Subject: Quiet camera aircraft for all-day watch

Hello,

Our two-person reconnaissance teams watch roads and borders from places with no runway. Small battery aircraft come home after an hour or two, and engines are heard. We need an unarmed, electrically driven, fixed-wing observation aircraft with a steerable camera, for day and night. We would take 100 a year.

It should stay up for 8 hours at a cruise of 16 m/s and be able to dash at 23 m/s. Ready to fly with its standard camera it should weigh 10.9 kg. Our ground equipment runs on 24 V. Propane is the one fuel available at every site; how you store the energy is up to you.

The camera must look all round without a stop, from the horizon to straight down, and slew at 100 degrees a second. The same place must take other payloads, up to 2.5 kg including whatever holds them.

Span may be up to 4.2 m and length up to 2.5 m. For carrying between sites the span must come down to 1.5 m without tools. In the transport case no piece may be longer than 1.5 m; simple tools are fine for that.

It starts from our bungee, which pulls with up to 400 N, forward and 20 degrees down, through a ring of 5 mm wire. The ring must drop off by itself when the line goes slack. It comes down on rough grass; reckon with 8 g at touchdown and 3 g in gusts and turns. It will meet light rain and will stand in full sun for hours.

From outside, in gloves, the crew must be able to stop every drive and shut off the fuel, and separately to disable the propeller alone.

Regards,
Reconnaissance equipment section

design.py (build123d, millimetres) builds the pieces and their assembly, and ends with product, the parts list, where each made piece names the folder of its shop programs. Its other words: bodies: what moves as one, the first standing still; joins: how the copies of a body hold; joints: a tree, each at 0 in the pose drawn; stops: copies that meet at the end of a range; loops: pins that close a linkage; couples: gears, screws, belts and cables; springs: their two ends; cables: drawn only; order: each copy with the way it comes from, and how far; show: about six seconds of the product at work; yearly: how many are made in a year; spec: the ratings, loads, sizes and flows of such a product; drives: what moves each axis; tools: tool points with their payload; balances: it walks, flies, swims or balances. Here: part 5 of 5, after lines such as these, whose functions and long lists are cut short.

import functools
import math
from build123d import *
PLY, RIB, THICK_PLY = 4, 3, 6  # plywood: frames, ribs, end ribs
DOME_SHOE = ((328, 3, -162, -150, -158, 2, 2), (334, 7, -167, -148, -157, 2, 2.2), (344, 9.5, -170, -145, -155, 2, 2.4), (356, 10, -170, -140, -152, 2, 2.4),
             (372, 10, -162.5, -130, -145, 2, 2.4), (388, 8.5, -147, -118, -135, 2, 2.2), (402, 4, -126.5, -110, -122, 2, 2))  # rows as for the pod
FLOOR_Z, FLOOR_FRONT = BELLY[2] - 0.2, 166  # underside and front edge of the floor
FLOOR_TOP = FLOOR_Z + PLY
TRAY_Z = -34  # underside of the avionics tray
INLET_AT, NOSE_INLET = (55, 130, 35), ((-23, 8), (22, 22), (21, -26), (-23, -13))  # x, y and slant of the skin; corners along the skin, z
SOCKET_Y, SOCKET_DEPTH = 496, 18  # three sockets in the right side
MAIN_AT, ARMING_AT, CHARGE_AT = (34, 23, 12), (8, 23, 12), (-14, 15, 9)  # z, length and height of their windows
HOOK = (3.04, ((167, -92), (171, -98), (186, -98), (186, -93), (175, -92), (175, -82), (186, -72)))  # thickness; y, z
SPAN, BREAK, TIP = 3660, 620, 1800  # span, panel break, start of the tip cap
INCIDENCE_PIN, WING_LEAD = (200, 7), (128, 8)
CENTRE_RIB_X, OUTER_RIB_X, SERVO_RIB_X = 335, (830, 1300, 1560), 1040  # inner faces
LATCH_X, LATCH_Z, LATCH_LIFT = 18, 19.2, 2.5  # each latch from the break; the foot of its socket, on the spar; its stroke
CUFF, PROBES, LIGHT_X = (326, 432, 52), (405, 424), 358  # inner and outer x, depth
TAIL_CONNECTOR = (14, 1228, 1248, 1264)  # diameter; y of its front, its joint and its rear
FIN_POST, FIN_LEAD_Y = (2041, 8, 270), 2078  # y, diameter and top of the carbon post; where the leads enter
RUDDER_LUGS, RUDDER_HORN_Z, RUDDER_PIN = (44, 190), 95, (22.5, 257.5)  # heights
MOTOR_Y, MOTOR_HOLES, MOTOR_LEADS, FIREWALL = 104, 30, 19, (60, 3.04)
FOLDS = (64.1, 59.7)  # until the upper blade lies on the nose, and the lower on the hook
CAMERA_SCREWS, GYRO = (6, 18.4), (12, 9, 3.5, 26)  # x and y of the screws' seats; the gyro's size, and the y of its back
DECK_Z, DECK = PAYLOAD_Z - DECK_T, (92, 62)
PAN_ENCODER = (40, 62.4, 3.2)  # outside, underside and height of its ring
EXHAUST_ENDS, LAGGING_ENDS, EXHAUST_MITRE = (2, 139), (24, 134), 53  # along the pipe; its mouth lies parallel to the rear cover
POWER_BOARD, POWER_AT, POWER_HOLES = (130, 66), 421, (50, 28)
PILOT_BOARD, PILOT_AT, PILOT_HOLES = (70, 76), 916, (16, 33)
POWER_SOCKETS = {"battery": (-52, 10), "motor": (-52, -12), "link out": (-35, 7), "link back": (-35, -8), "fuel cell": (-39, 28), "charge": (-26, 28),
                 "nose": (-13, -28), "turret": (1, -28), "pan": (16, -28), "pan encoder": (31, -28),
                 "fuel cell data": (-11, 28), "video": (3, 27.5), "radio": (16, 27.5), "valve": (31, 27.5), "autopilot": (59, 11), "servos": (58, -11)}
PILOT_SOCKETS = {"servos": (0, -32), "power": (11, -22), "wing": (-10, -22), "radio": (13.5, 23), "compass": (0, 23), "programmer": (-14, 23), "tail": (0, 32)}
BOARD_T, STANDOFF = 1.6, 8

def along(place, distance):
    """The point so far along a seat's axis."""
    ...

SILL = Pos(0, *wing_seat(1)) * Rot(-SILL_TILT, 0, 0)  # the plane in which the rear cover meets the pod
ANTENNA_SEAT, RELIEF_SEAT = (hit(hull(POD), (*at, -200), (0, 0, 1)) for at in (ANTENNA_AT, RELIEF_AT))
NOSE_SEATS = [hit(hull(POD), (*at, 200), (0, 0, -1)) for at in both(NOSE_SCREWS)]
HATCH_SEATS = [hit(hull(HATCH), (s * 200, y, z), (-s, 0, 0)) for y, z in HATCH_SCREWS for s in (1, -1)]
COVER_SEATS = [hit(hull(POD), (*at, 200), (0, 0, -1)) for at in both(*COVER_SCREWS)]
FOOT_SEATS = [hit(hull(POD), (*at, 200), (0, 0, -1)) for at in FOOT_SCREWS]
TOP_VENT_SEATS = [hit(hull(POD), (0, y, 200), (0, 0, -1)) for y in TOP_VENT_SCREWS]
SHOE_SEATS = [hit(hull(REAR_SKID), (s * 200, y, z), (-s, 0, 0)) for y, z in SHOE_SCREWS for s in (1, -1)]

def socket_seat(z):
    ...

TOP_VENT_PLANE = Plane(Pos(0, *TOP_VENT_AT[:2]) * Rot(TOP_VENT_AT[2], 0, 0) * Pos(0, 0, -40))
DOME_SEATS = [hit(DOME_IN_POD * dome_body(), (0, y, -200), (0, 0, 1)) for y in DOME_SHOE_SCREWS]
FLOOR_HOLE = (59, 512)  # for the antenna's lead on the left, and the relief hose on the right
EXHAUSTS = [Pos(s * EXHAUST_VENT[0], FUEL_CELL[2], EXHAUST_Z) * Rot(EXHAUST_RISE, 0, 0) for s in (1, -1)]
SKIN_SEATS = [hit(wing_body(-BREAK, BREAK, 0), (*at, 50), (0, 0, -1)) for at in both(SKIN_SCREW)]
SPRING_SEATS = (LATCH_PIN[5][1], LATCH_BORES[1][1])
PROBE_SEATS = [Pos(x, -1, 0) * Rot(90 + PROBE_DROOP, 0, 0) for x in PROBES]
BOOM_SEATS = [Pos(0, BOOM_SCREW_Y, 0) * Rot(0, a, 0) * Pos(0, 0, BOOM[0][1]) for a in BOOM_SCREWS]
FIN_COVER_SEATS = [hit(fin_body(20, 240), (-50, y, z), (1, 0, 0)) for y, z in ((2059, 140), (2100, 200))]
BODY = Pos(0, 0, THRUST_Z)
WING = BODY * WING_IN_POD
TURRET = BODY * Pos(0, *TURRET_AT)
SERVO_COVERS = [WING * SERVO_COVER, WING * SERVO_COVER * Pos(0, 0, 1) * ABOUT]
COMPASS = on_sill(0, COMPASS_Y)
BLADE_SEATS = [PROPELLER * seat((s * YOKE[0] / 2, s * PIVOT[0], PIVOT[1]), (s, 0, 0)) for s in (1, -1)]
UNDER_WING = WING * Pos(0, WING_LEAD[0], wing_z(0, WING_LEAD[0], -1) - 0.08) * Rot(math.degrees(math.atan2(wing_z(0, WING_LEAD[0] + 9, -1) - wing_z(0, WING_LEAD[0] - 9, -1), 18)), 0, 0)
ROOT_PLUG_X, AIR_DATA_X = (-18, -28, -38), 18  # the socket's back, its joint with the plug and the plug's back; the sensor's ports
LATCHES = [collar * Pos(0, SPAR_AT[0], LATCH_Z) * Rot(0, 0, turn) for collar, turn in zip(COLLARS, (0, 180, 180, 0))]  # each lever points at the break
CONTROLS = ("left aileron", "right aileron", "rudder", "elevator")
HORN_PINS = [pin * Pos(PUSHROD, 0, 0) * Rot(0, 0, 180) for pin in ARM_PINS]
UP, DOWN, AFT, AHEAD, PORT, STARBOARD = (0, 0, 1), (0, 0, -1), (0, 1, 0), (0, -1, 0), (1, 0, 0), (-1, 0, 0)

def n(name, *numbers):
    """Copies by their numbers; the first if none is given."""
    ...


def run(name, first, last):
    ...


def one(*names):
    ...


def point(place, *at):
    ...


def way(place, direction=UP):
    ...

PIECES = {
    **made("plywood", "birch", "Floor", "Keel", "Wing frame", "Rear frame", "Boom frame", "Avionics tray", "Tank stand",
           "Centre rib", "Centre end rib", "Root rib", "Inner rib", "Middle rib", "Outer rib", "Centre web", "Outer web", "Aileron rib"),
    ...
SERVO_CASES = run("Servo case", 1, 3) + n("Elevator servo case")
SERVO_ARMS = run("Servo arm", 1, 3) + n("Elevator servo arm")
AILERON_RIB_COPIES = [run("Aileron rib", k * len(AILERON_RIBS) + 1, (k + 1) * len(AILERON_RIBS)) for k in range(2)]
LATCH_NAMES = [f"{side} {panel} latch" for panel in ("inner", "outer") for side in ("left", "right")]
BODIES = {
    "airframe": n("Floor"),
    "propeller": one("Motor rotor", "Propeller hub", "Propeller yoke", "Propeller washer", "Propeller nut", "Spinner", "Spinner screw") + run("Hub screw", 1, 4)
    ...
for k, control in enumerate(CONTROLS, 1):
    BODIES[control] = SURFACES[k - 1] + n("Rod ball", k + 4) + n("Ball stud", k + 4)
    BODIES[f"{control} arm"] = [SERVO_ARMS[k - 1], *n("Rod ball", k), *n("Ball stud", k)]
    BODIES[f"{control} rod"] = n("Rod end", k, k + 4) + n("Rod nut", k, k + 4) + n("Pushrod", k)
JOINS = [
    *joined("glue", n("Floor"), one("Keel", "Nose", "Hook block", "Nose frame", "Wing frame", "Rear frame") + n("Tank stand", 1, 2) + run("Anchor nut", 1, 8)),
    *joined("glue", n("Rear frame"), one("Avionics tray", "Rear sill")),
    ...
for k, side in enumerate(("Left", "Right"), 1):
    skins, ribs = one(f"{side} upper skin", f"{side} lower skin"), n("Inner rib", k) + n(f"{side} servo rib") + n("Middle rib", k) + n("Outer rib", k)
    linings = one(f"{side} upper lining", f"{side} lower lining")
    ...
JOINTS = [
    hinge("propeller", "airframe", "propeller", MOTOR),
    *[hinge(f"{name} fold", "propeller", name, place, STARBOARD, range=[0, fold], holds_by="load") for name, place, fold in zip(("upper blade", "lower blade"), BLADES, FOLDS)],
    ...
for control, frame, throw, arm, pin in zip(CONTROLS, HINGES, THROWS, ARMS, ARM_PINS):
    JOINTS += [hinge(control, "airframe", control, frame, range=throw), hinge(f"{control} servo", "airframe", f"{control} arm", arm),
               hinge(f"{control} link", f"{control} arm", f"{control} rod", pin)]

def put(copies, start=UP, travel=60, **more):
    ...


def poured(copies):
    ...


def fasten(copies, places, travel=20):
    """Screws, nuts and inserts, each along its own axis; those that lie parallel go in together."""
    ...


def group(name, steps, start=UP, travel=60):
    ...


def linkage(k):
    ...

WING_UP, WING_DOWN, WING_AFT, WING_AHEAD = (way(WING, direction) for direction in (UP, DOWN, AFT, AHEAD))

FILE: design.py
def outer_panel(k, side, out, back):
    return [
        {"put": n("Spar sleeve", k)}, put(n("Outer spar", k), out, 110), put(n("Outer collar", k), back, 40),
        put(n("Root rib", k), back, 20), put(n("Incidence pin", k) + n("Wing plug", k + 2), back, 30),
        put(n("Inner rib", k), out, 800), put(n(f"{side} servo rib"), out, 600), put(n("Middle rib", k), out, 320), put(n("Outer rib", k), out, 60),
        put(n("Outer front web", k) + n("Outer middle web", k), WING_UP, 40), put(n("Outer web", k), WING_AFT, 80),
        put(n(f"{side} lower lining"), WING_DOWN), put(n(f"{side} upper lining"), WING_UP), put(n(f"{side} lower skin"), WING_DOWN), put(n(f"{side} upper skin"), WING_UP),
        put([SERVO_CASES[k - 1], SERVO_ARMS[k - 1]], WING_DOWN, 40), put(n("Servo screw", 2 * k - 1, 2 * k), WING_DOWN, 12), put(n(f"{side} wing tip"), out, 30),
        *group(f"{side} aileron", [{"put": n("Aileron", k)}, put(AILERON_RIB_COPIES[k - 1], out, 1180), poured(n("Aileron foam", k)), put(n("Aileron horn", k), WING_AHEAD, 30)], WING_AFT, 80),
        put(n("Aileron pin", k), back, 1200),
        put(n("Servo cover", k), WING_DOWN, 30), put(n("Panel screw", 2 * k - 1, 2 * k), way(SERVO_COVERS[0], DOWN), 12), *linkage(k)]


def latch_unit(k):
    """Built on the bench, and bonded in while the panels are plugged together, so that pin and holes line up."""
    return group(LATCH_NAMES[k - 1], [{"put": n("Latch socket", k)}, put(n("Latch spring", k), WING_DOWN, 12), put(n("Latch pin", k), WING_DOWN, 16), put(n("Latch lever", k), WING_UP, 6)], WING_UP, 20)


CENTRE_PANEL = [{"put": n("Centre spar")}]
for k, (side, out) in enumerate((("Left", PORT), ("Right", STARBOARD)), 1):
    CENTRE_PANEL += [put(n(f"{side} saddle rib"), out, 560), put(n("Centre rib", k), out, 290), put(n("Centre collar", k), out, 40), put(n("Centre end rib", k), out, 20),
                     put(n("Wing plug", k), out, 20), put(n("Centre front web", k) + n("Centre middle web", k), WING_UP, 40), put(n("Centre web", k), WING_AFT, 90)]
CENTRE_PANEL += [put(n("Front bolt sleeve", 1, 2) + n("Rear bolt sleeve", 1, 2), WING_UP, 40), put(n("Centre lower lining"), WING_DOWN), put(n("Centre upper lining"), WING_UP),
                 put(n("Centre lower skin"), WING_DOWN), put(n("Centre upper skin"), WING_UP),
                 *fasten(n("Skin screw", 5, 6), [WING * place for place in SKIN_SEATS], 8),
                 put(one("Air data sensor", "Root socket"), WING_DOWN, 20), put(n("Root plug"), STARBOARD, 15),  # plugged while the wing is held over the pod
                 put(n("Air data cuff"), WING_AHEAD), put(one("Probe", "Static probe"), way(WING * PROBE_SEATS[0]), 12), put(n("Light"), WING_AHEAD, 12), put(n("Cuff latch"), WING_UP, 10)]

BALL_REAR = [{"put": n("Ball rear")}, put(n("Gyro"), AHEAD, 30), put(one("Day camera", "Night camera"), AHEAD, 20), put(run("Camera screw", 1, 4), AFT, 25)]
CAMERA_BALL = [{"put": n("Ball front")}, put(n("Trunnion", 1, 2), AFT, 30), *group("ball rear", BALL_REAR, AFT, 40), put(run("Ball screw", 1, 4), AFT, 40)]

PAN_AXIS = [
    {"put": n("Turret deck")}, put(n("Pan housing"), UP, 20), put(run("Turret screw", 1, 3), UP, 10),
    put(n("Pan bearing outer", 2) + n("Pan bearing inner", 2), UP, 20), put(n("Wave washer"), DOWN, 20), put(one("Pan bearing outer", "Pan bearing inner"), DOWN, 20),
    *group("pan hub", [{"put": n("Pan hub")}, put(n("Pan encoder ring"), DOWN, 10)], DOWN, 40), put(n("Snap ring"), UP, 20), put(n("Pan encoder reader"), DOWN, 10),
    put(n("Turret body"), DOWN, 20), put(run("Turret screw", 4, 6), DOWN, 30),
    *group("pan wheel", [{"put": n("Pan wheel")}, put(n("Wheel nut"), UP, 10)], UP, 20), put(n("Wheel set screw"), AFT, 10),
    *group("pan drive", [{"put": n("Pan bridge")}, put(one("Gimbal motor", "Gimbal shaft"), UP, 30), put(n("Gimbal screw", 1, 2), DOWN, 12), put(n("Pinion"), DOWN, 20), put(n("Pinion set screw"), AFT, 10)], UP, 40),
    put(n("Bridge screw", 1, 2), DOWN, 12), {"put": n("Pan belt"), "in_place": "threaded"},  # it lies loose round the wheel before the bridge comes
    *group("slip ring", [{"put": one("Slip ring case", "Slip ring rotor")}, put(n("Slip ring sleeve"), DOWN, 10)], UP, 30), put(n("Slip ring screw", 1, 2), UP, 10),
    *group("camera ball", CAMERA_BALL, DOWN, 40),
    *group("left cheek", [{"put": n("Cheek")}, put(one("Tilt bearing outer", "Tilt bearing inner"), PORT, 10), put(n("Gimbal motor", 2) + n("Gimbal shaft", 2), STARBOARD, 30),
                          put(n("Gimbal screw", 3, 4), PORT, 12)], PORT, 30), put(run("Cheek screw", 1, 4), PORT, 15),
    *group("right cheek", [{"put": n("Cheek", 2)}, put(n("Tilt bearing outer", 2) + n("Tilt bearing inner", 2), STARBOARD, 10)], STARBOARD, 30), put(run("Cheek screw", 5, 8), STARBOARD, 15),
    put(one("Encoder ring", "Encoder reader", "Cable bush"), STARBOARD, 20),
    *group("tilt wheel", [{"put": n("Tilt wheel")}, put(n("Wheel nut", 2), PORT, 10)], PORT, 20), put(n("Wheel set screw", 2), UP, 10),
    put(n("Pinion", 2), PORT, 20), put(n("Pinion set screw", 2), UP, 6), {"put": n("Tilt belt"), "in_place": "threaded"}]
NOSE = [
    {"put": n("Nose")}, put(n("Motor seat"), AFT, 170),
    *group("firewall", [{"put": n("Firewall")}, put(n("Firewall bush"), AFT, 10)], AFT, 240),
    put(n("Top vent"), way(TOP_VENT_PLANE.location, DOWN), 10), *fasten(n("Skin screw", 1, 2), TOP_VENT_SEATS, 8),
    *group("hook", [{"put": n("Hook block")}, put(n("Launch hook"), UP, 55), put(n("Hook washer", 1, 2), PORT, 5), put(n("Hook screw", 1, 2), PORT, 45),
                    put(n("Hook washer", 3, 4), STARBOARD, 10), put(n("Hook nut", 1, 2), STARBOARD, 10)], AFT, 130),
    *group("receiver", [{"put": n("Receiver shelf")}, *fasten(n("Insert M3", 5, 6), NOSE_SEATS, 8), put(n("Satellite receiver"), UP, 20),
                        put(n("Motor controller"), DOWN, 20), put(n("Controller screw", 1, 2), UP, 10)], DOWN, 30),
    *fasten(n("Cover screw", 5, 6), NOSE_SEATS, 8),
    *[put(n(f"{side} nose inlet"), way(Rot(0, 0, -s * INLET_AT[2]), (s, 0, 0)), 15) for side, s in (("Left", 1), ("Right", -1))]]
TAIL_UNIT = [
    {"put": n("Boom")}, put(n("Boom cap"), AFT, 12), put(n("Tail bumper"), DOWN, 20), put(n("Fin post"), UP, 40), put(n("Fin"), UP, 275), put(n("Rudder hinge", 1, 2), AFT, 15),
    *[put([SERVO_CASES[k], SERVO_ARMS[k]], STARBOARD, 40) for k in (2, 3)], put(run("Servo screw", 5, 8), STARBOARD, 20),
    put(n("Fin cover"), STARBOARD, 30), *fasten(n("Panel screw", 5, 6), FIN_COVER_SEATS, 10),
    *group("rudder", [{"put": n("Rudder")}, put(n("Rudder horn"), AHEAD, 25)], AFT, 20), put(n("Rudder pin"), UP, 240), *linkage(3),
    *group("fin cap", [{"put": n("Fin cap")}, put(n("Pivot bush"), PORT, 25)], UP, 20),
    *group("tailplane", [{"put": n("Tailplane spar")}, put(n("Elevator horn"), STARBOARD, 175), put(n("Right tailplane half"), STARBOARD, 175)], STARBOARD, 200),
    put(n("Left tailplane half"), PORT, 175), *linkage(4)]
ORDER = [
    {"put": n("Floor")}, put(run("Anchor nut", 1, 4), UP, 8), put(run("Anchor nut", 5, 8), DOWN, 8), put(n("Keel"), DOWN, 10),
    put(one("Nose frame", "Wing frame") + n("Tank stand", 1, 2), UP, 10),
    put(n("Rear frame"), AFT, 10), put(n("Avionics tray"), AFT, 10), put(n("Boom frame"), AFT, 10),
    put(run("Rubber mount", 1, 8), UP, 20), put(run("Mount washer", 1, 8), DOWN, 5), put(run("Mount screw", 1, 8), DOWN, 10),
    put(run("Standoff", 1, 8) + one("Radio", "Video processor"), UP, 20), put(run("Deck screw", 1, 8), DOWN, 10), put(run("Deck screw", 9, 12), UP, 10),
    put(one("Power board", "Autopilot board"), UP, 20), put(run("Board screw", 1, 8), UP, 10),
    put(n("Gas valve"), AHEAD, 20), put(n("Valve screw", 1, 2), AFT, 12),
    put(run("Mount spacer", 1, 4), UP, 10), put(n("Payload frame"), UP, 20), put(run("Mount washer", 9, 12), UP, 5), put(run("Frame screw", 1, 4), UP, 12),
    put(n("Tank saddle"), UP, 30),
    *[step for k, (side, out) in enumerate((("Left", PORT), ("Right", STARBOARD)), 1)
      for step in group(f"{side} rail", [{"put": n(f"{side} wing rail")}, put(n("Wing anchor", k, k + 2), WING_DOWN, 30)], out, 40)],
    *group("nose", NOSE, AHEAD, 120),
    *group("coaming", [{"put": n("Coaming")}, *fasten(run("Insert M3", 1, 4), HATCH_SEATS, 8)], UP, 30),
    *group("sill", [{"put": n("Rear sill")}, *fasten(run("Insert M3", 7, 10), COVER_SEATS, 8), put(n("Compass"), UP, 10)], UP, 20),
    *group("stern", [{"put": n("Boom spigot")}, put(n("Stern post"), AHEAD, 90), put(n("Nut ring"), AFT, 30), put(n("Tail socket"), AFT, 30)], AFT, 20),
    put(n("Left pod half"), PORT, 130), *group("right half", [{"put": n("Right pod half")}, put(n("Socket panel"), PORT, 110)], STARBOARD, 130),
    put(one("Left side vent", "Left lower vent", "Left wing vent"), PORT, 20),
    put(one("Right side vent", "Right lower vent", "Right wing vent", "Main socket", "Arming socket", "Charge socket"), STARBOARD, 25),
    put(one("Front skid", "Rear skid"), DOWN, 30), put(one("Upper skid pin", "Lower skid pin"), PORT, 70), put(n("Skid shoe"), DOWN, 70), *fasten(run("Shoe screw", 1, 4), SHOE_SEATS, 8),
    put(n("Antenna"), way(ANTENNA_SEAT), 12), put(n("Relief outlet"), way(RELIEF_SEAT), 12),
    # From here on nothing is bonded into the pod: all of it comes out again for service.
    put(one("Motor stator", "Motor rotor"), AHEAD, 20), {"put": run("Motor screw", 1, 4), "path": [[0, 236, 0], [0, 0, 140]]},
    *group("turret", PAN_AXIS, DOWN, 130), put(run("Payload screw", 1, 4), DOWN, 10),
    put(n("Fuel cell"), UP, 170), put(run("Upper mount screw", 1, 4), UP, 10),
    *[step for k in (1, 2) for step in group(f"exhaust {k}", [{"put": n("Exhaust pipe", k)}, put(n("Exhaust sleeve", k), way(EXHAUSTS[0], AFT), 150)], way(EXHAUSTS[0], AFT), 160)],
    put(n("Exhaust screw", 1, 2), way(EXHAUSTS[0]), 10),
    {"put": n("Battery"), "path": [[0, 0, 50], [0, 14, 0], [0, 0, 12], [0, 54, 0], [0, 0, 14], [0, 56, 0], [0, 0, 120]]}, {"put": n("Battery strap", 1, 2), "in_place": "tied"},
    put(n("Propane tank"), UP, 120), {"put": n("Tank strap"), "in_place": "tied"},
    put(n("Tail plug"), AFT, 20), *group("tail", TAIL_UNIT, AFT, 90), *fasten(run("Boom screw", 1, 3), BOOM_SEATS, 8),
    *group("centre panel", CENTRE_PANEL, WING_UP, 40), put(run("Bolt cup", 1, 4), WING_UP, 10), put(n("Front wing bolt", 1, 2) + n("Rear wing bolt", 1, 2), WING_UP, 55),
    put(n("Wing joiner", 1), PORT, 160), put(n("Wing joiner", 2), STARBOARD, 160),
    *group("left panel", outer_panel(1, "Left", PORT, STARBOARD), PORT, 160), *group("right panel", outer_panel(2, "Right", STARBOARD, PORT), STARBOARD, 160),
    *[step for k in (1, 2, 3, 4) for step in latch_unit(k)],
    *group("fairing", [{"put": n("Wing fairing")}, put(n("Fairing foot"), DOWN, 20), *fasten(n("Skin screw", 3, 4), FOOT_SEATS, 8)], UP, 40), put(n("Rear cover"), way(SILL), 40),
    *fasten(run("Cover screw", 7, 10), COVER_SEATS, 8),
    *group("belly", [{"put": n("Belly panel")}, put(n("Dome"), UP, 100), put(n("Dome strut"), UP, 100)], DOWN, 100), put(run("Belly screw", 1, 4), DOWN, 30),
    put(n("Dome shoe"), DOWN, 30), *fasten(n("Dome screw", 1, 2), DOME_SEATS, 25),
    put(n("Hatch"), UP, 60), *fasten(run("Cover screw", 1, 4), HATCH_SEATS, 8),
    *group("hub", [{"put": n("Propeller hub")}, put(n("Drive pin", 1, 2), AFT, 12)], AHEAD, 20), put(run("Hub screw", 1, 4), AHEAD, 12), put(n("Propeller yoke"), AHEAD, 40),
    put(n("Propeller washer"), AHEAD, 30), put(n("Propeller nut"), AHEAD, 30), put(n("Blade", 1, 2), AHEAD, 20), *fasten(n("Blade pivot", 1, 2), BLADE_SEATS),
    put(n("Spinner"), AHEAD, 50), put(n("Spinner screw"), AHEAD, 20), put(one("Main plug", "Arming plug"), STARBOARD, 15),
]


def via(frame, *points, body="airframe"):
    return [(body, Vector(point(frame, *at))) for at in points]


def cable(d, finish, *legs):
    """Runs through its points, at each one along the mean of the two stretches that meet there."""
    stops = [stop for leg in legs for stop in leg]
    ways = [(b[1] - a[1]).normalized() for a, b in zip(stops, stops[1:])]
    return {"d": d, "finish": f"{finish} rubber",
            "through": [[body, [round(v, 2) for v in at], [round(v, 3) for v in (a + b).normalized()]] for (body, at), a, b in zip(stops, [ways[0], *ways], [*ways, ways[-1]])]}


def cores(d, colours, *legs, places=None):
    """Single cores that lie side by side along one way, or at these places round it."""
    stops, side, planes = [stop for leg in legs for stop in leg], Vector(1, 0, 0.1), []
    for (_, at), before, after in zip(stops, [stops[0], *stops], [*stops[1:], stops[-1]]):
        ahead = (after[1] - before[1]).normalized()
        side = (side - ahead * side.dot(ahead)).normalized()
        planes.append(Plane(at, side, ahead))
    places = places or [((d + 0.2) * (k - (len(colours) - 1) / 2), 0) for k in range(len(colours))]
    return [cable(d, colour, [(body, plane.from_local_coords(place)) for (body, _), plane in zip(stops, planes)]) for colour, place in zip(colours, places)]


def bundle(d, *legs, colours=("red", "black", "yellow")):
    """Three cores: a servo's supply, return and signal, or a motor's phases."""
    return cores(d, colours, *legs, places=[(0.67 * d * math.cos(math.tau * k / 3), 0.67 * d * math.sin(math.tau * k / 3)) for k in range(3)])


def plugged(sockets, y, z, name, aside=0.0):
    """Straight up out of a board's socket."""
    u, v = sockets[name]
    return via(BODY, *[(u + aside, y + v, z + STANDOFF + BOARD_T + rise) for rise in (6, 10)])


power, pilot = functools.partial(plugged, POWER_SOCKETS, POWER_AT, FLOOR_TOP), functools.partial(plugged, PILOT_SOCKETS, PILOT_AT, TRAY_Z + PLY)


def pod(*points):
    return via(BODY, *points)


def up_to_wing(k):
    """Three leads side by side, from the autopilot past the fuel cell to the plug under the wing."""
    s = 3.2 * k
    return pilot("wing", s) + pod((-14 + s, 887, -3), (-27, 876 + s, -3), (-41, 869 + s, -8), (-52, 860, -18 + s), (-58, 848, -22 + s), (-69, 815, -18 + s), (-71, 760, 20 + s), (-64, 712 + s, 60),
                                  (-57 - s / 2, 682 + s, 68), (-51 - s / 2, 662 + s, 77)) + via(UNDER_WING, (ROOT_PLUG_X[2], s, -4))


def from_root(s, *points):
    return via(UNDER_WING, (ROOT_PLUG_X[0], s, -4)) + via(WING, *points)


def from_cuff(s):
    """Side by side along the leading edge and over the spar."""
    return via(WING, (CENTRE_RIB_X, 22 + s, 3), (300, 22 + s, 3), (120, 23 + s, 3), (62 + s / 2, 38 + s, 7), (44 + s, 62 + s / 2, 16), (30 + s, 88 + s / 2, 21.4), (15 + s, 106 + s / 2, 19))


def to_air_data(s):
    """From the cuff, and down through the lower skin."""
    return from_cuff(s) + via(WING, (7 + s, 118 + s / 2, 8), (5 + s / 4, 123 + s, -6), (10, 123 + s, -13), (AIR_DATA_X, 123 + s, -14))


def to_boom(s):
    return pilot("tail", 2 * s) + pod((2 * s, 958, -2), (2 * s, 1000, 0), (2 * s, TAIL_CONNECTOR[1], 0))


def down_the_boom(s):
    return pod((2 * s, TAIL_CONNECTOR[3], 0), (2 * s, 1600, 0), (2 * s, 1990, 0), (7.5 * s, FIN_POST[0], 0), (3 * s, 2066, -2), (1.6 * s, FIN_LEAD_Y, 10), (1.6 * s, FIN_LEAD_Y, 24))


def socket_back(z, side):
    return pod((socket_seat(z).position.X + SOCKET_DEPTH + 8, SOCKET_Y + side - 2, z), (socket_seat(z).position.X + SOCKET_DEPTH, SOCKET_Y + side, z))


MOTOR_WAY = pod((0, 182, 58), (0, 160, 48), (0, 130, 25), (0, 114, MOTOR_LEADS), (0, MOTOR_Y, MOTOR_LEADS))

# Rails, all. Source, 22 to 25 V: battery (fused, 50 A at the peak), fuel cell (10 A, fuse F2) and charging socket (5 A, fuse F3) meet on the power board.
#   Source -> main plug, outside on the right -> bus. It is the main switch and the stop: pulled, it cuts all seven drives, the avionics and the gas.
#     The fuel cell stays on the battery to run its blowers until it is cool.
#   Bus -> arming plug, which cuts the propeller alone -> motor controller (60 A) -> three phases -> propeller motor (45 A).
#     The controller brakes it, and parks the blades level by the motor's index sensor: clear of the bungee at the launch, and of the ground in the landing.
#     The autopilot starts the motor only when its motion sensor shows that the bungee has let go.
#   7.4 V 5 A, twice, power board -> autopilot board -> servos (signals from its timers). Wing: two servos and the light, 2.9 A at stall. Tail: two servos, 2.6 A.
#   12 V 3 A, power board -> pan motor; pan encoder; slip ring -> tilt motor, tilt encoder, gyro and both cameras; radio; video processor;
#     gas valve (switched by Q1, shut without power). The two encoders say where the cameras look, and the gyro holds them there.
#   5 V 1 A, power board -> autopilot board, compass, satellite receiver, air data sensor.
#   One CAN pair joins autopilot, motor controller, fuel cell, turret motors, encoders, gyro, compass, receiver and air data sensor. The radio has a serial line of its own.
#   On each board a plug fits only sockets with its own voltage and poles. The autopilot board's programming socket stays empty in flight.
# Most leads are drawn as one jacket for their cores, and without the slack that lets wing, boom and turret be unplugged
CABLES = [
    *cores(4, ("black", "red"), pod((-48, 249, -36), (-52, 268, -33), (-64, 305, -30), (-68, 365, -24), (-66, 408, -18), (-56, 427, -30)), power("battery")[::-1]),
    cable(4, "red", power("link out"), pod((-37, 431, -30), (-52, 452, -16), (-64, 476, 8), (-71, 492, 27)), socket_back(MAIN_AT[0], 5)),
    cable(4, "red", power("link back"), pod((-37, 416, -28), (-52, 436, -10), (-66, 464, 12), (-72, 481, 28)), socket_back(MAIN_AT[0], -5)),
    cable(4, "red", power("motor", 2.1), pod((-51, 412, -34), (-64, 436, -24), (-68, 472, -10), (-71, 492, 4)), socket_back(ARMING_AT[0], 5)),
    cable(4, "red", socket_back(ARMING_AT[0], -5)[::-1], pod((-74, 478, 10), (-75, 455, 14), (-76, 400, 20), (-74, 300, 22), (-68, 268, 26), (-62, 230, 42), (-50, 203, 54), (-35, 197, 58))),
    cable(4, "black", power("motor", -2.1), pod((-55, 407, -30), (-62, 398, -8), (-72, 372, 12), (-73, 300, 17), (-67, 268, 21), (-61, 228, 37), (-50, 198, 52), (-35, 191, 58))),
    *cores(2, ("black", "red"), power("charge"), pod((-29, 450, -38), (-46, 453, -33), (-60, 472, -25), (-71, 489, -16)), socket_back(CHARGE_AT[0], 0)),
    *bundle(4, MOTOR_WAY, colours=("red", "yellow", "blue")), *cores(1.5, ["grey"], MOTOR_WAY, places=[(-3.8, 0)]),
    *cores(3, ("black", "red"), pod((-20, 566, -29), (-20, 545, -28), (-20, 480, -26), (-21, 460, -26), (-27, 450, -27), (-36, 448, -35)), power("fuel cell")[::-1]),
    cable(3, "grey", pod((-10, 566, -29), (-10, 500, -34), (-11, 462, -34), (-11, 451, -39)), power("fuel cell data")[::-1]),
    cable(2.5, "black", power("video"), pod((2, 453, -40), (-3, 463, -42), (-12, 470, -53), (-18, 477, -58))),
    cable(2.5, "black", power("radio"), pod((17, 453, -40), (19, 462, -42), (21, 467, -52), (24, 472, -58))),
    cable(2.5, "black", power("valve"), pod((36, 450, -36), (52, 462, -26), (58, 510, -16), (56, 529, -8), (56, 532, 2))),
    cable(4, "grey", power("autopilot"), pod((61, 436, -34), (70, 470, -18), (76, 520, -9), (76, 560, -9), (75, 700, -12), (70, 815, -16), (58, 848, -18), (49, 864, -12), (33, 880, -3), (17, 891, -2)),
          pilot("power")[::-1]),
    cable(4.5, "black", power("servos"), pod((61, 414, -34), (74, 460, -24), (78, 520, -15), (77, 560, -15), (74, 700, -18), (68, 815, -21), (55, 848, -22), (44, 861, -16), (26, 872, -4), (7, 881, -2)),
          pilot("servos")[::-1]),
    cable(2.5, "grey", pod((22, 522, -52), (22, 526, -43), (23, 538, -36), (27, 551, -34), (52, 561, -34), (66, 572, -32), (69, 600, -32), (68, 815, -28), (58, 848, -26), (52, 868, -22), (44, 900, -8),
                           (30, 930, -3), (18, 938, -4)), pilot("radio")[::-1]),
    cable(2, "grey", pilot("compass"), pod((0, 945, 2), (0, 975, 36), (0, 990, 48)), via(BODY * COMPASS, (0, -10, 3))),
    cable(2.5, "black", pod((-8, 503, -59), (5, 503, -59))),
    cable(2.5, "black", pod((51, 512, -57), (57, 512, -60), (59, 512, -69), (53, 512, -78), (36, 512, -81), (24, 512, -84), tuple(along(ANTENNA_SEAT, -8)))),
    cable(3, "grey", power("nose"), pod((-14, 389, -37), (-18, 381, -32), (-32, 371, -29), (-52, 350, -18), (-56, 300, 10), (-36, 270, 56), (-14, 258, 72), (-8, 248, 73.5))),
    cable(2.5, "grey", pod((17, 222, 73.5), (30, 220, 72), (42, 212, 64), (42, 202, 59), (35, 198, 59))),

    cable(3, "black", power("pan"), pod((14, 389, -38), (9, 381, -31), (4, 375, -17), (0, 365, -10))),
    cable(2, "grey", power("pan encoder"), pod((28, 391, -39), (22, 384, -38), (19, 372, -45)), via(TURRET, (14, 48, 66), (4, 36, DECK_Z - 2), (0, PAN_ENCODER[0] / 2 + 7.8, DECK_Z - 2))),
    cable(3, "black", power("turret"), pod((0, 389, -38), (-5, 381, -30), (-16, 371, -14), (-18, 345, -8), (-12, 320, 0), (-4, 310, -1), (-2, 308, -9))),
    cable(2.5, "blue", pod((2, 308, -9), (4, 310, -1), (12, 320, 0), (19, 345, -8), (18, 371, -14), (14, 382, -21), (2, 420, -26), (-2, 462, -22), (-22, 469, -42), (-32, 477, -57))),
    cable(2.5, "black", via(TURRET, (2, 0, 77), (2, 0, 60), (3, 0, 52), (9, 0, 47), body="turret")),
    cable(2, "grey", via(TURRET, (0, 3, 77), (-1, 3, 58), (-8, 3, 45), (-19, 2.3, 34), (-27, 2.3, 29), (-35, 2.5, 27), (-37.5, 3, 22), (-36.5, 3, 18), body="turret")),
    *[cable(2, "blue", via(TURRET, (-2, y, 77), (-3, y, 58), (-9, y, 45), (-19, y, 34), (-27, y, 29), (-36, y, 27.5), (-48, y, 21), (-57, y, 11), body="turret"),
            via(TURRET, (-56, y / 2, 2 * s), (-48, 0, 1.1 * s), (-24, 0, 1.1 * s), (-18, 0.8, 1.2 * s), (-14.5, 6, 1.6 * s), (-14, 15, 2.2 * s), (-8, 19, 2.4 * s), (-3, 14, 2.6 * s), body="camera ball")) for y, s in ((0, 1), (-2.3, -1))],
    cable(1.8, "grey", via(TURRET, (1, -3, 77), (-1, -4, 57), (-9, -4.6, 45), (-19, -4.6, 33.5), (-27, -3.5, 26.8), (-35, -1.5, 25), (-46, 1, 19), (-54, 2, 10), body="turret"),
          via(TURRET, (-53, 2, 1), (-47, 2, 0), (-24, 2, 0), (-18.5, 2.6, 0), (-16.6, 8, 0), (-16, 16, 0), (-11, 20, 0), (-3, GYRO[3] - GYRO[2], 0), body="camera ball")),

    *bundle(1.2, up_to_wing(-1)), *bundle(1.2, up_to_wing(0)), cable(3, "grey", up_to_wing(1)),
    *bundle(1.2, from_root(0, (-9, 129, -12), (-3, 131, -4), (6, 132, 5), (40, 130, 8), (CENTRE_RIB_X, *WING_LEAD), (BREAK - 10, *WING_LEAD))),
    *bundle(1.2, from_root(-4, (-10, 124, -12), (-5, 125, -4), (-9, 126, 4), (-22, 128, 8), (-CENTRE_RIB_X, *WING_LEAD), (10 - BREAK, *WING_LEAD))),
    cable(3, "grey", from_root(4, (0, 132, -14), (AIR_DATA_X, 131, -14))),
    *[core for s in (1, -1)
      for core in bundle(1.2, via(WING, *[(s * x, y, z) for x, y, z in ((BREAK + 10, *WING_LEAD), (OUTER_RIB_X[0] + RIB, *WING_LEAD), (950, 146, 7), (1012, 167, 6.5), (1036, 180, 6.5), (1054.5, 180, 5))]))],
    cable(2, "black", via(WING, (LIGHT_X, -0.6, 0), (LIGHT_X, 8, 0), (LIGHT_X - 5, 16, 2)), from_cuff(-3.3), from_root(-7.5, (-11, 120.5, -12.5), (-4, 120, -9.5), (0, 119.5, -2), (3.7, 116, 8))[::-1]),
    *bundle(1, to_boom(1)), *bundle(1, to_boom(-1)),
    *bundle(1, down_the_boom(1), pod((2, FIN_LEAD_Y, 60), (2, FIN_LEAD_Y, RUDDER_HORN_Z + 3.5))),
    *bundle(1, down_the_boom(-1), pod((-4, 2068, 55), (-4, 2056, 96), (-4, 2056, 120), (-3, 2065, 134), (-2, 2068, 146), (0, 2069, 170), (2, 2069, 181), (3, 2063, 186))),

    # Hoses: propane from the tank to the regulator and on to the fuel cell, and from the relief valve overboard, in crimped lines with self-sealing couplings;
    # total and static pressure from the two probes.
    cable(6, "orange", pod((0, 488, 136), (4, 502, 133), (20, 516, 120), (40, 522, 102), (54, 530, 82), (56, 532, 66))),
    cable(6, "orange", pod((31, 532, 10), (19, 533, 7), (13, 541, -3), (13, 553, -10), (14, 564, -11))),
    cable(6, "orange", pod((-13, 475, 132), (-28, 478, 129), (-42, 498, 112), (-50, 520, 88), (-57, 530, 50), (-60, 526, 0), (-59, 514, -45), (-FLOOR_HOLE[0], FLOOR_HOLE[1], FLOOR_Z),
                           tuple(along(RELIEF_SEAT, -10)))),
    *[cable(3, "white", via(WING, (x, -1, 0), (x, 10, 0), (x - 10, 20 + s, 3), (x - 30, 22 + s, 3)), to_air_data(s)) for x, s in zip(PROBES, (0, 3.3))],
]

product = {
    "name": "Observation aircraft",
    "yearly": 100,
    "pieces": PIECES,
    "bodies": BODIES,
    "joins": JOINS,
    "joints": JOINTS,
    "loops": [{"between": [f"{control} rod", control], "at": point(pin), "axis": way(pin)} for control, pin in zip(CONTROLS, HORN_PINS)],
    "couples": [{"follows": f"{axis.lower()} rotor", "drive": axis.lower(), "between": [f"Pinion-{k}", f"{axis} wheel-1"], "belt": f"{axis} belt-1"} for k, axis in enumerate(("Pan", "Tilt"), 1)],
    "stops": [{"joint": f"{name} blade fold", "at": angle, "between": [f"Blade-{k}", other]}
              for k, name, rest in ((1, "upper", "Nose-1"), (2, "lower", "Launch hook-1")) for angle, other in ((0, "Propeller yoke-1"), (FOLDS[k - 1], rest))]
    + [{"joint": f"{name}.slide", "at": lift, "between": n(piece, k) + n("Latch socket", k)} for k, name in enumerate(LATCH_NAMES, 1) for lift, piece in ((0, "Latch lever"), (LATCH_LIFT, "Latch pin"))],
    "springs": [{"copy": f"Latch spring-{k}", "from": [name, point(latch, 0, 0, SPRING_SEATS[0])], "to": ["airframe", point(latch, 0, 0, SPRING_SEATS[1])]}
                for k, (name, latch) in enumerate(zip(LATCH_NAMES, LATCHES), 1)],
    "drives": [
        {"joint": "propeller", "by": one("Motor stator", "Motor rotor"), "rated": 0.6, "peak": 1.3, "speed": 42000},
        {"joint": "pan", "by": one("Gimbal motor", "Gimbal shaft"), "rated": 0.11, "peak": 0.26, "speed": 120},
        {"joint": "tilt", "by": n("Gimbal motor", 2) + n("Gimbal shaft", 2), "rated": 0.09, "peak": 0.2, "speed": 120},
        *[{"joint": control, "by": [case, arm], "rated": rated, "peak": peak, "speed": 400}
          for control, case, arm, (rated, peak) in zip(CONTROLS, SERVO_CASES, SERVO_ARMS, [(0.3, 0.8)] * 3 + [(0.25, 0.65)])]],
    "tools": [{"on": "Payload frame-1", "at": point(TURRET), "payload_kg": 2.5}],  # the most that the frame carries; the turret is part of it
    "balances": True,
    "cables": CABLES,
    "order": ORDER,
    "show": [
        {"move": {"propeller": 720, "tilt": 30}, "seconds": 1, "steady": True},
        {"move": {"propeller": 1800, "left aileron": 20, "right aileron": -15, "rudder": 25, "elevator": 14, "pan": 90, "tilt": 45}, "seconds": 1.5, "steady": True},
        {"move": {"propeller": 3240, "left aileron": -15, "right aileron": 20, "rudder": -25, "elevator": -10, "pan": -90, "tilt": 90}, "seconds": 2, "steady": True},
        {"move": {"propeller": 4320, "left aileron": 0, "right aileron": 0, "rudder": 0, "elevator": 0, "pan": 0, "tilt": 0}, "seconds": 1.5, "steady": True}],
    "spec": {"grams": 10900, "size": [SPAN, 2201, None], "volts": 24, "watts": 1000, "run_hours": 8, "hot": {"Fuel cell-1": 70, "Exhaust pipe-1": 130, "Exhaust pipe-2": 130},
             "flows": [{"of": "exhaust air", "bar": 0.01, "in": point(BODY * place, 0, 10, 0), "out": point(BODY * place, 0, EXHAUST_ENDS[1] - 5, 0), "bore": 8} for place in EXHAUSTS],
             "loads": [{"on": "Launch hook-1", "newtons": 400, "way": [0, -0.94, -0.34], "at": point(BODY, 0, HOOK[1][4][0], HOOK[1][4][1] + 2.5)},  # the bungee's pull
                       {"on": "Dome shoe-1", "newtons": 300, "way": list(UP), "at": point(BODY, 0, DOME_SHOE[3][0], DOME_SHOE[3][2])}]},  # the nose's share of a landing at 8 g
}
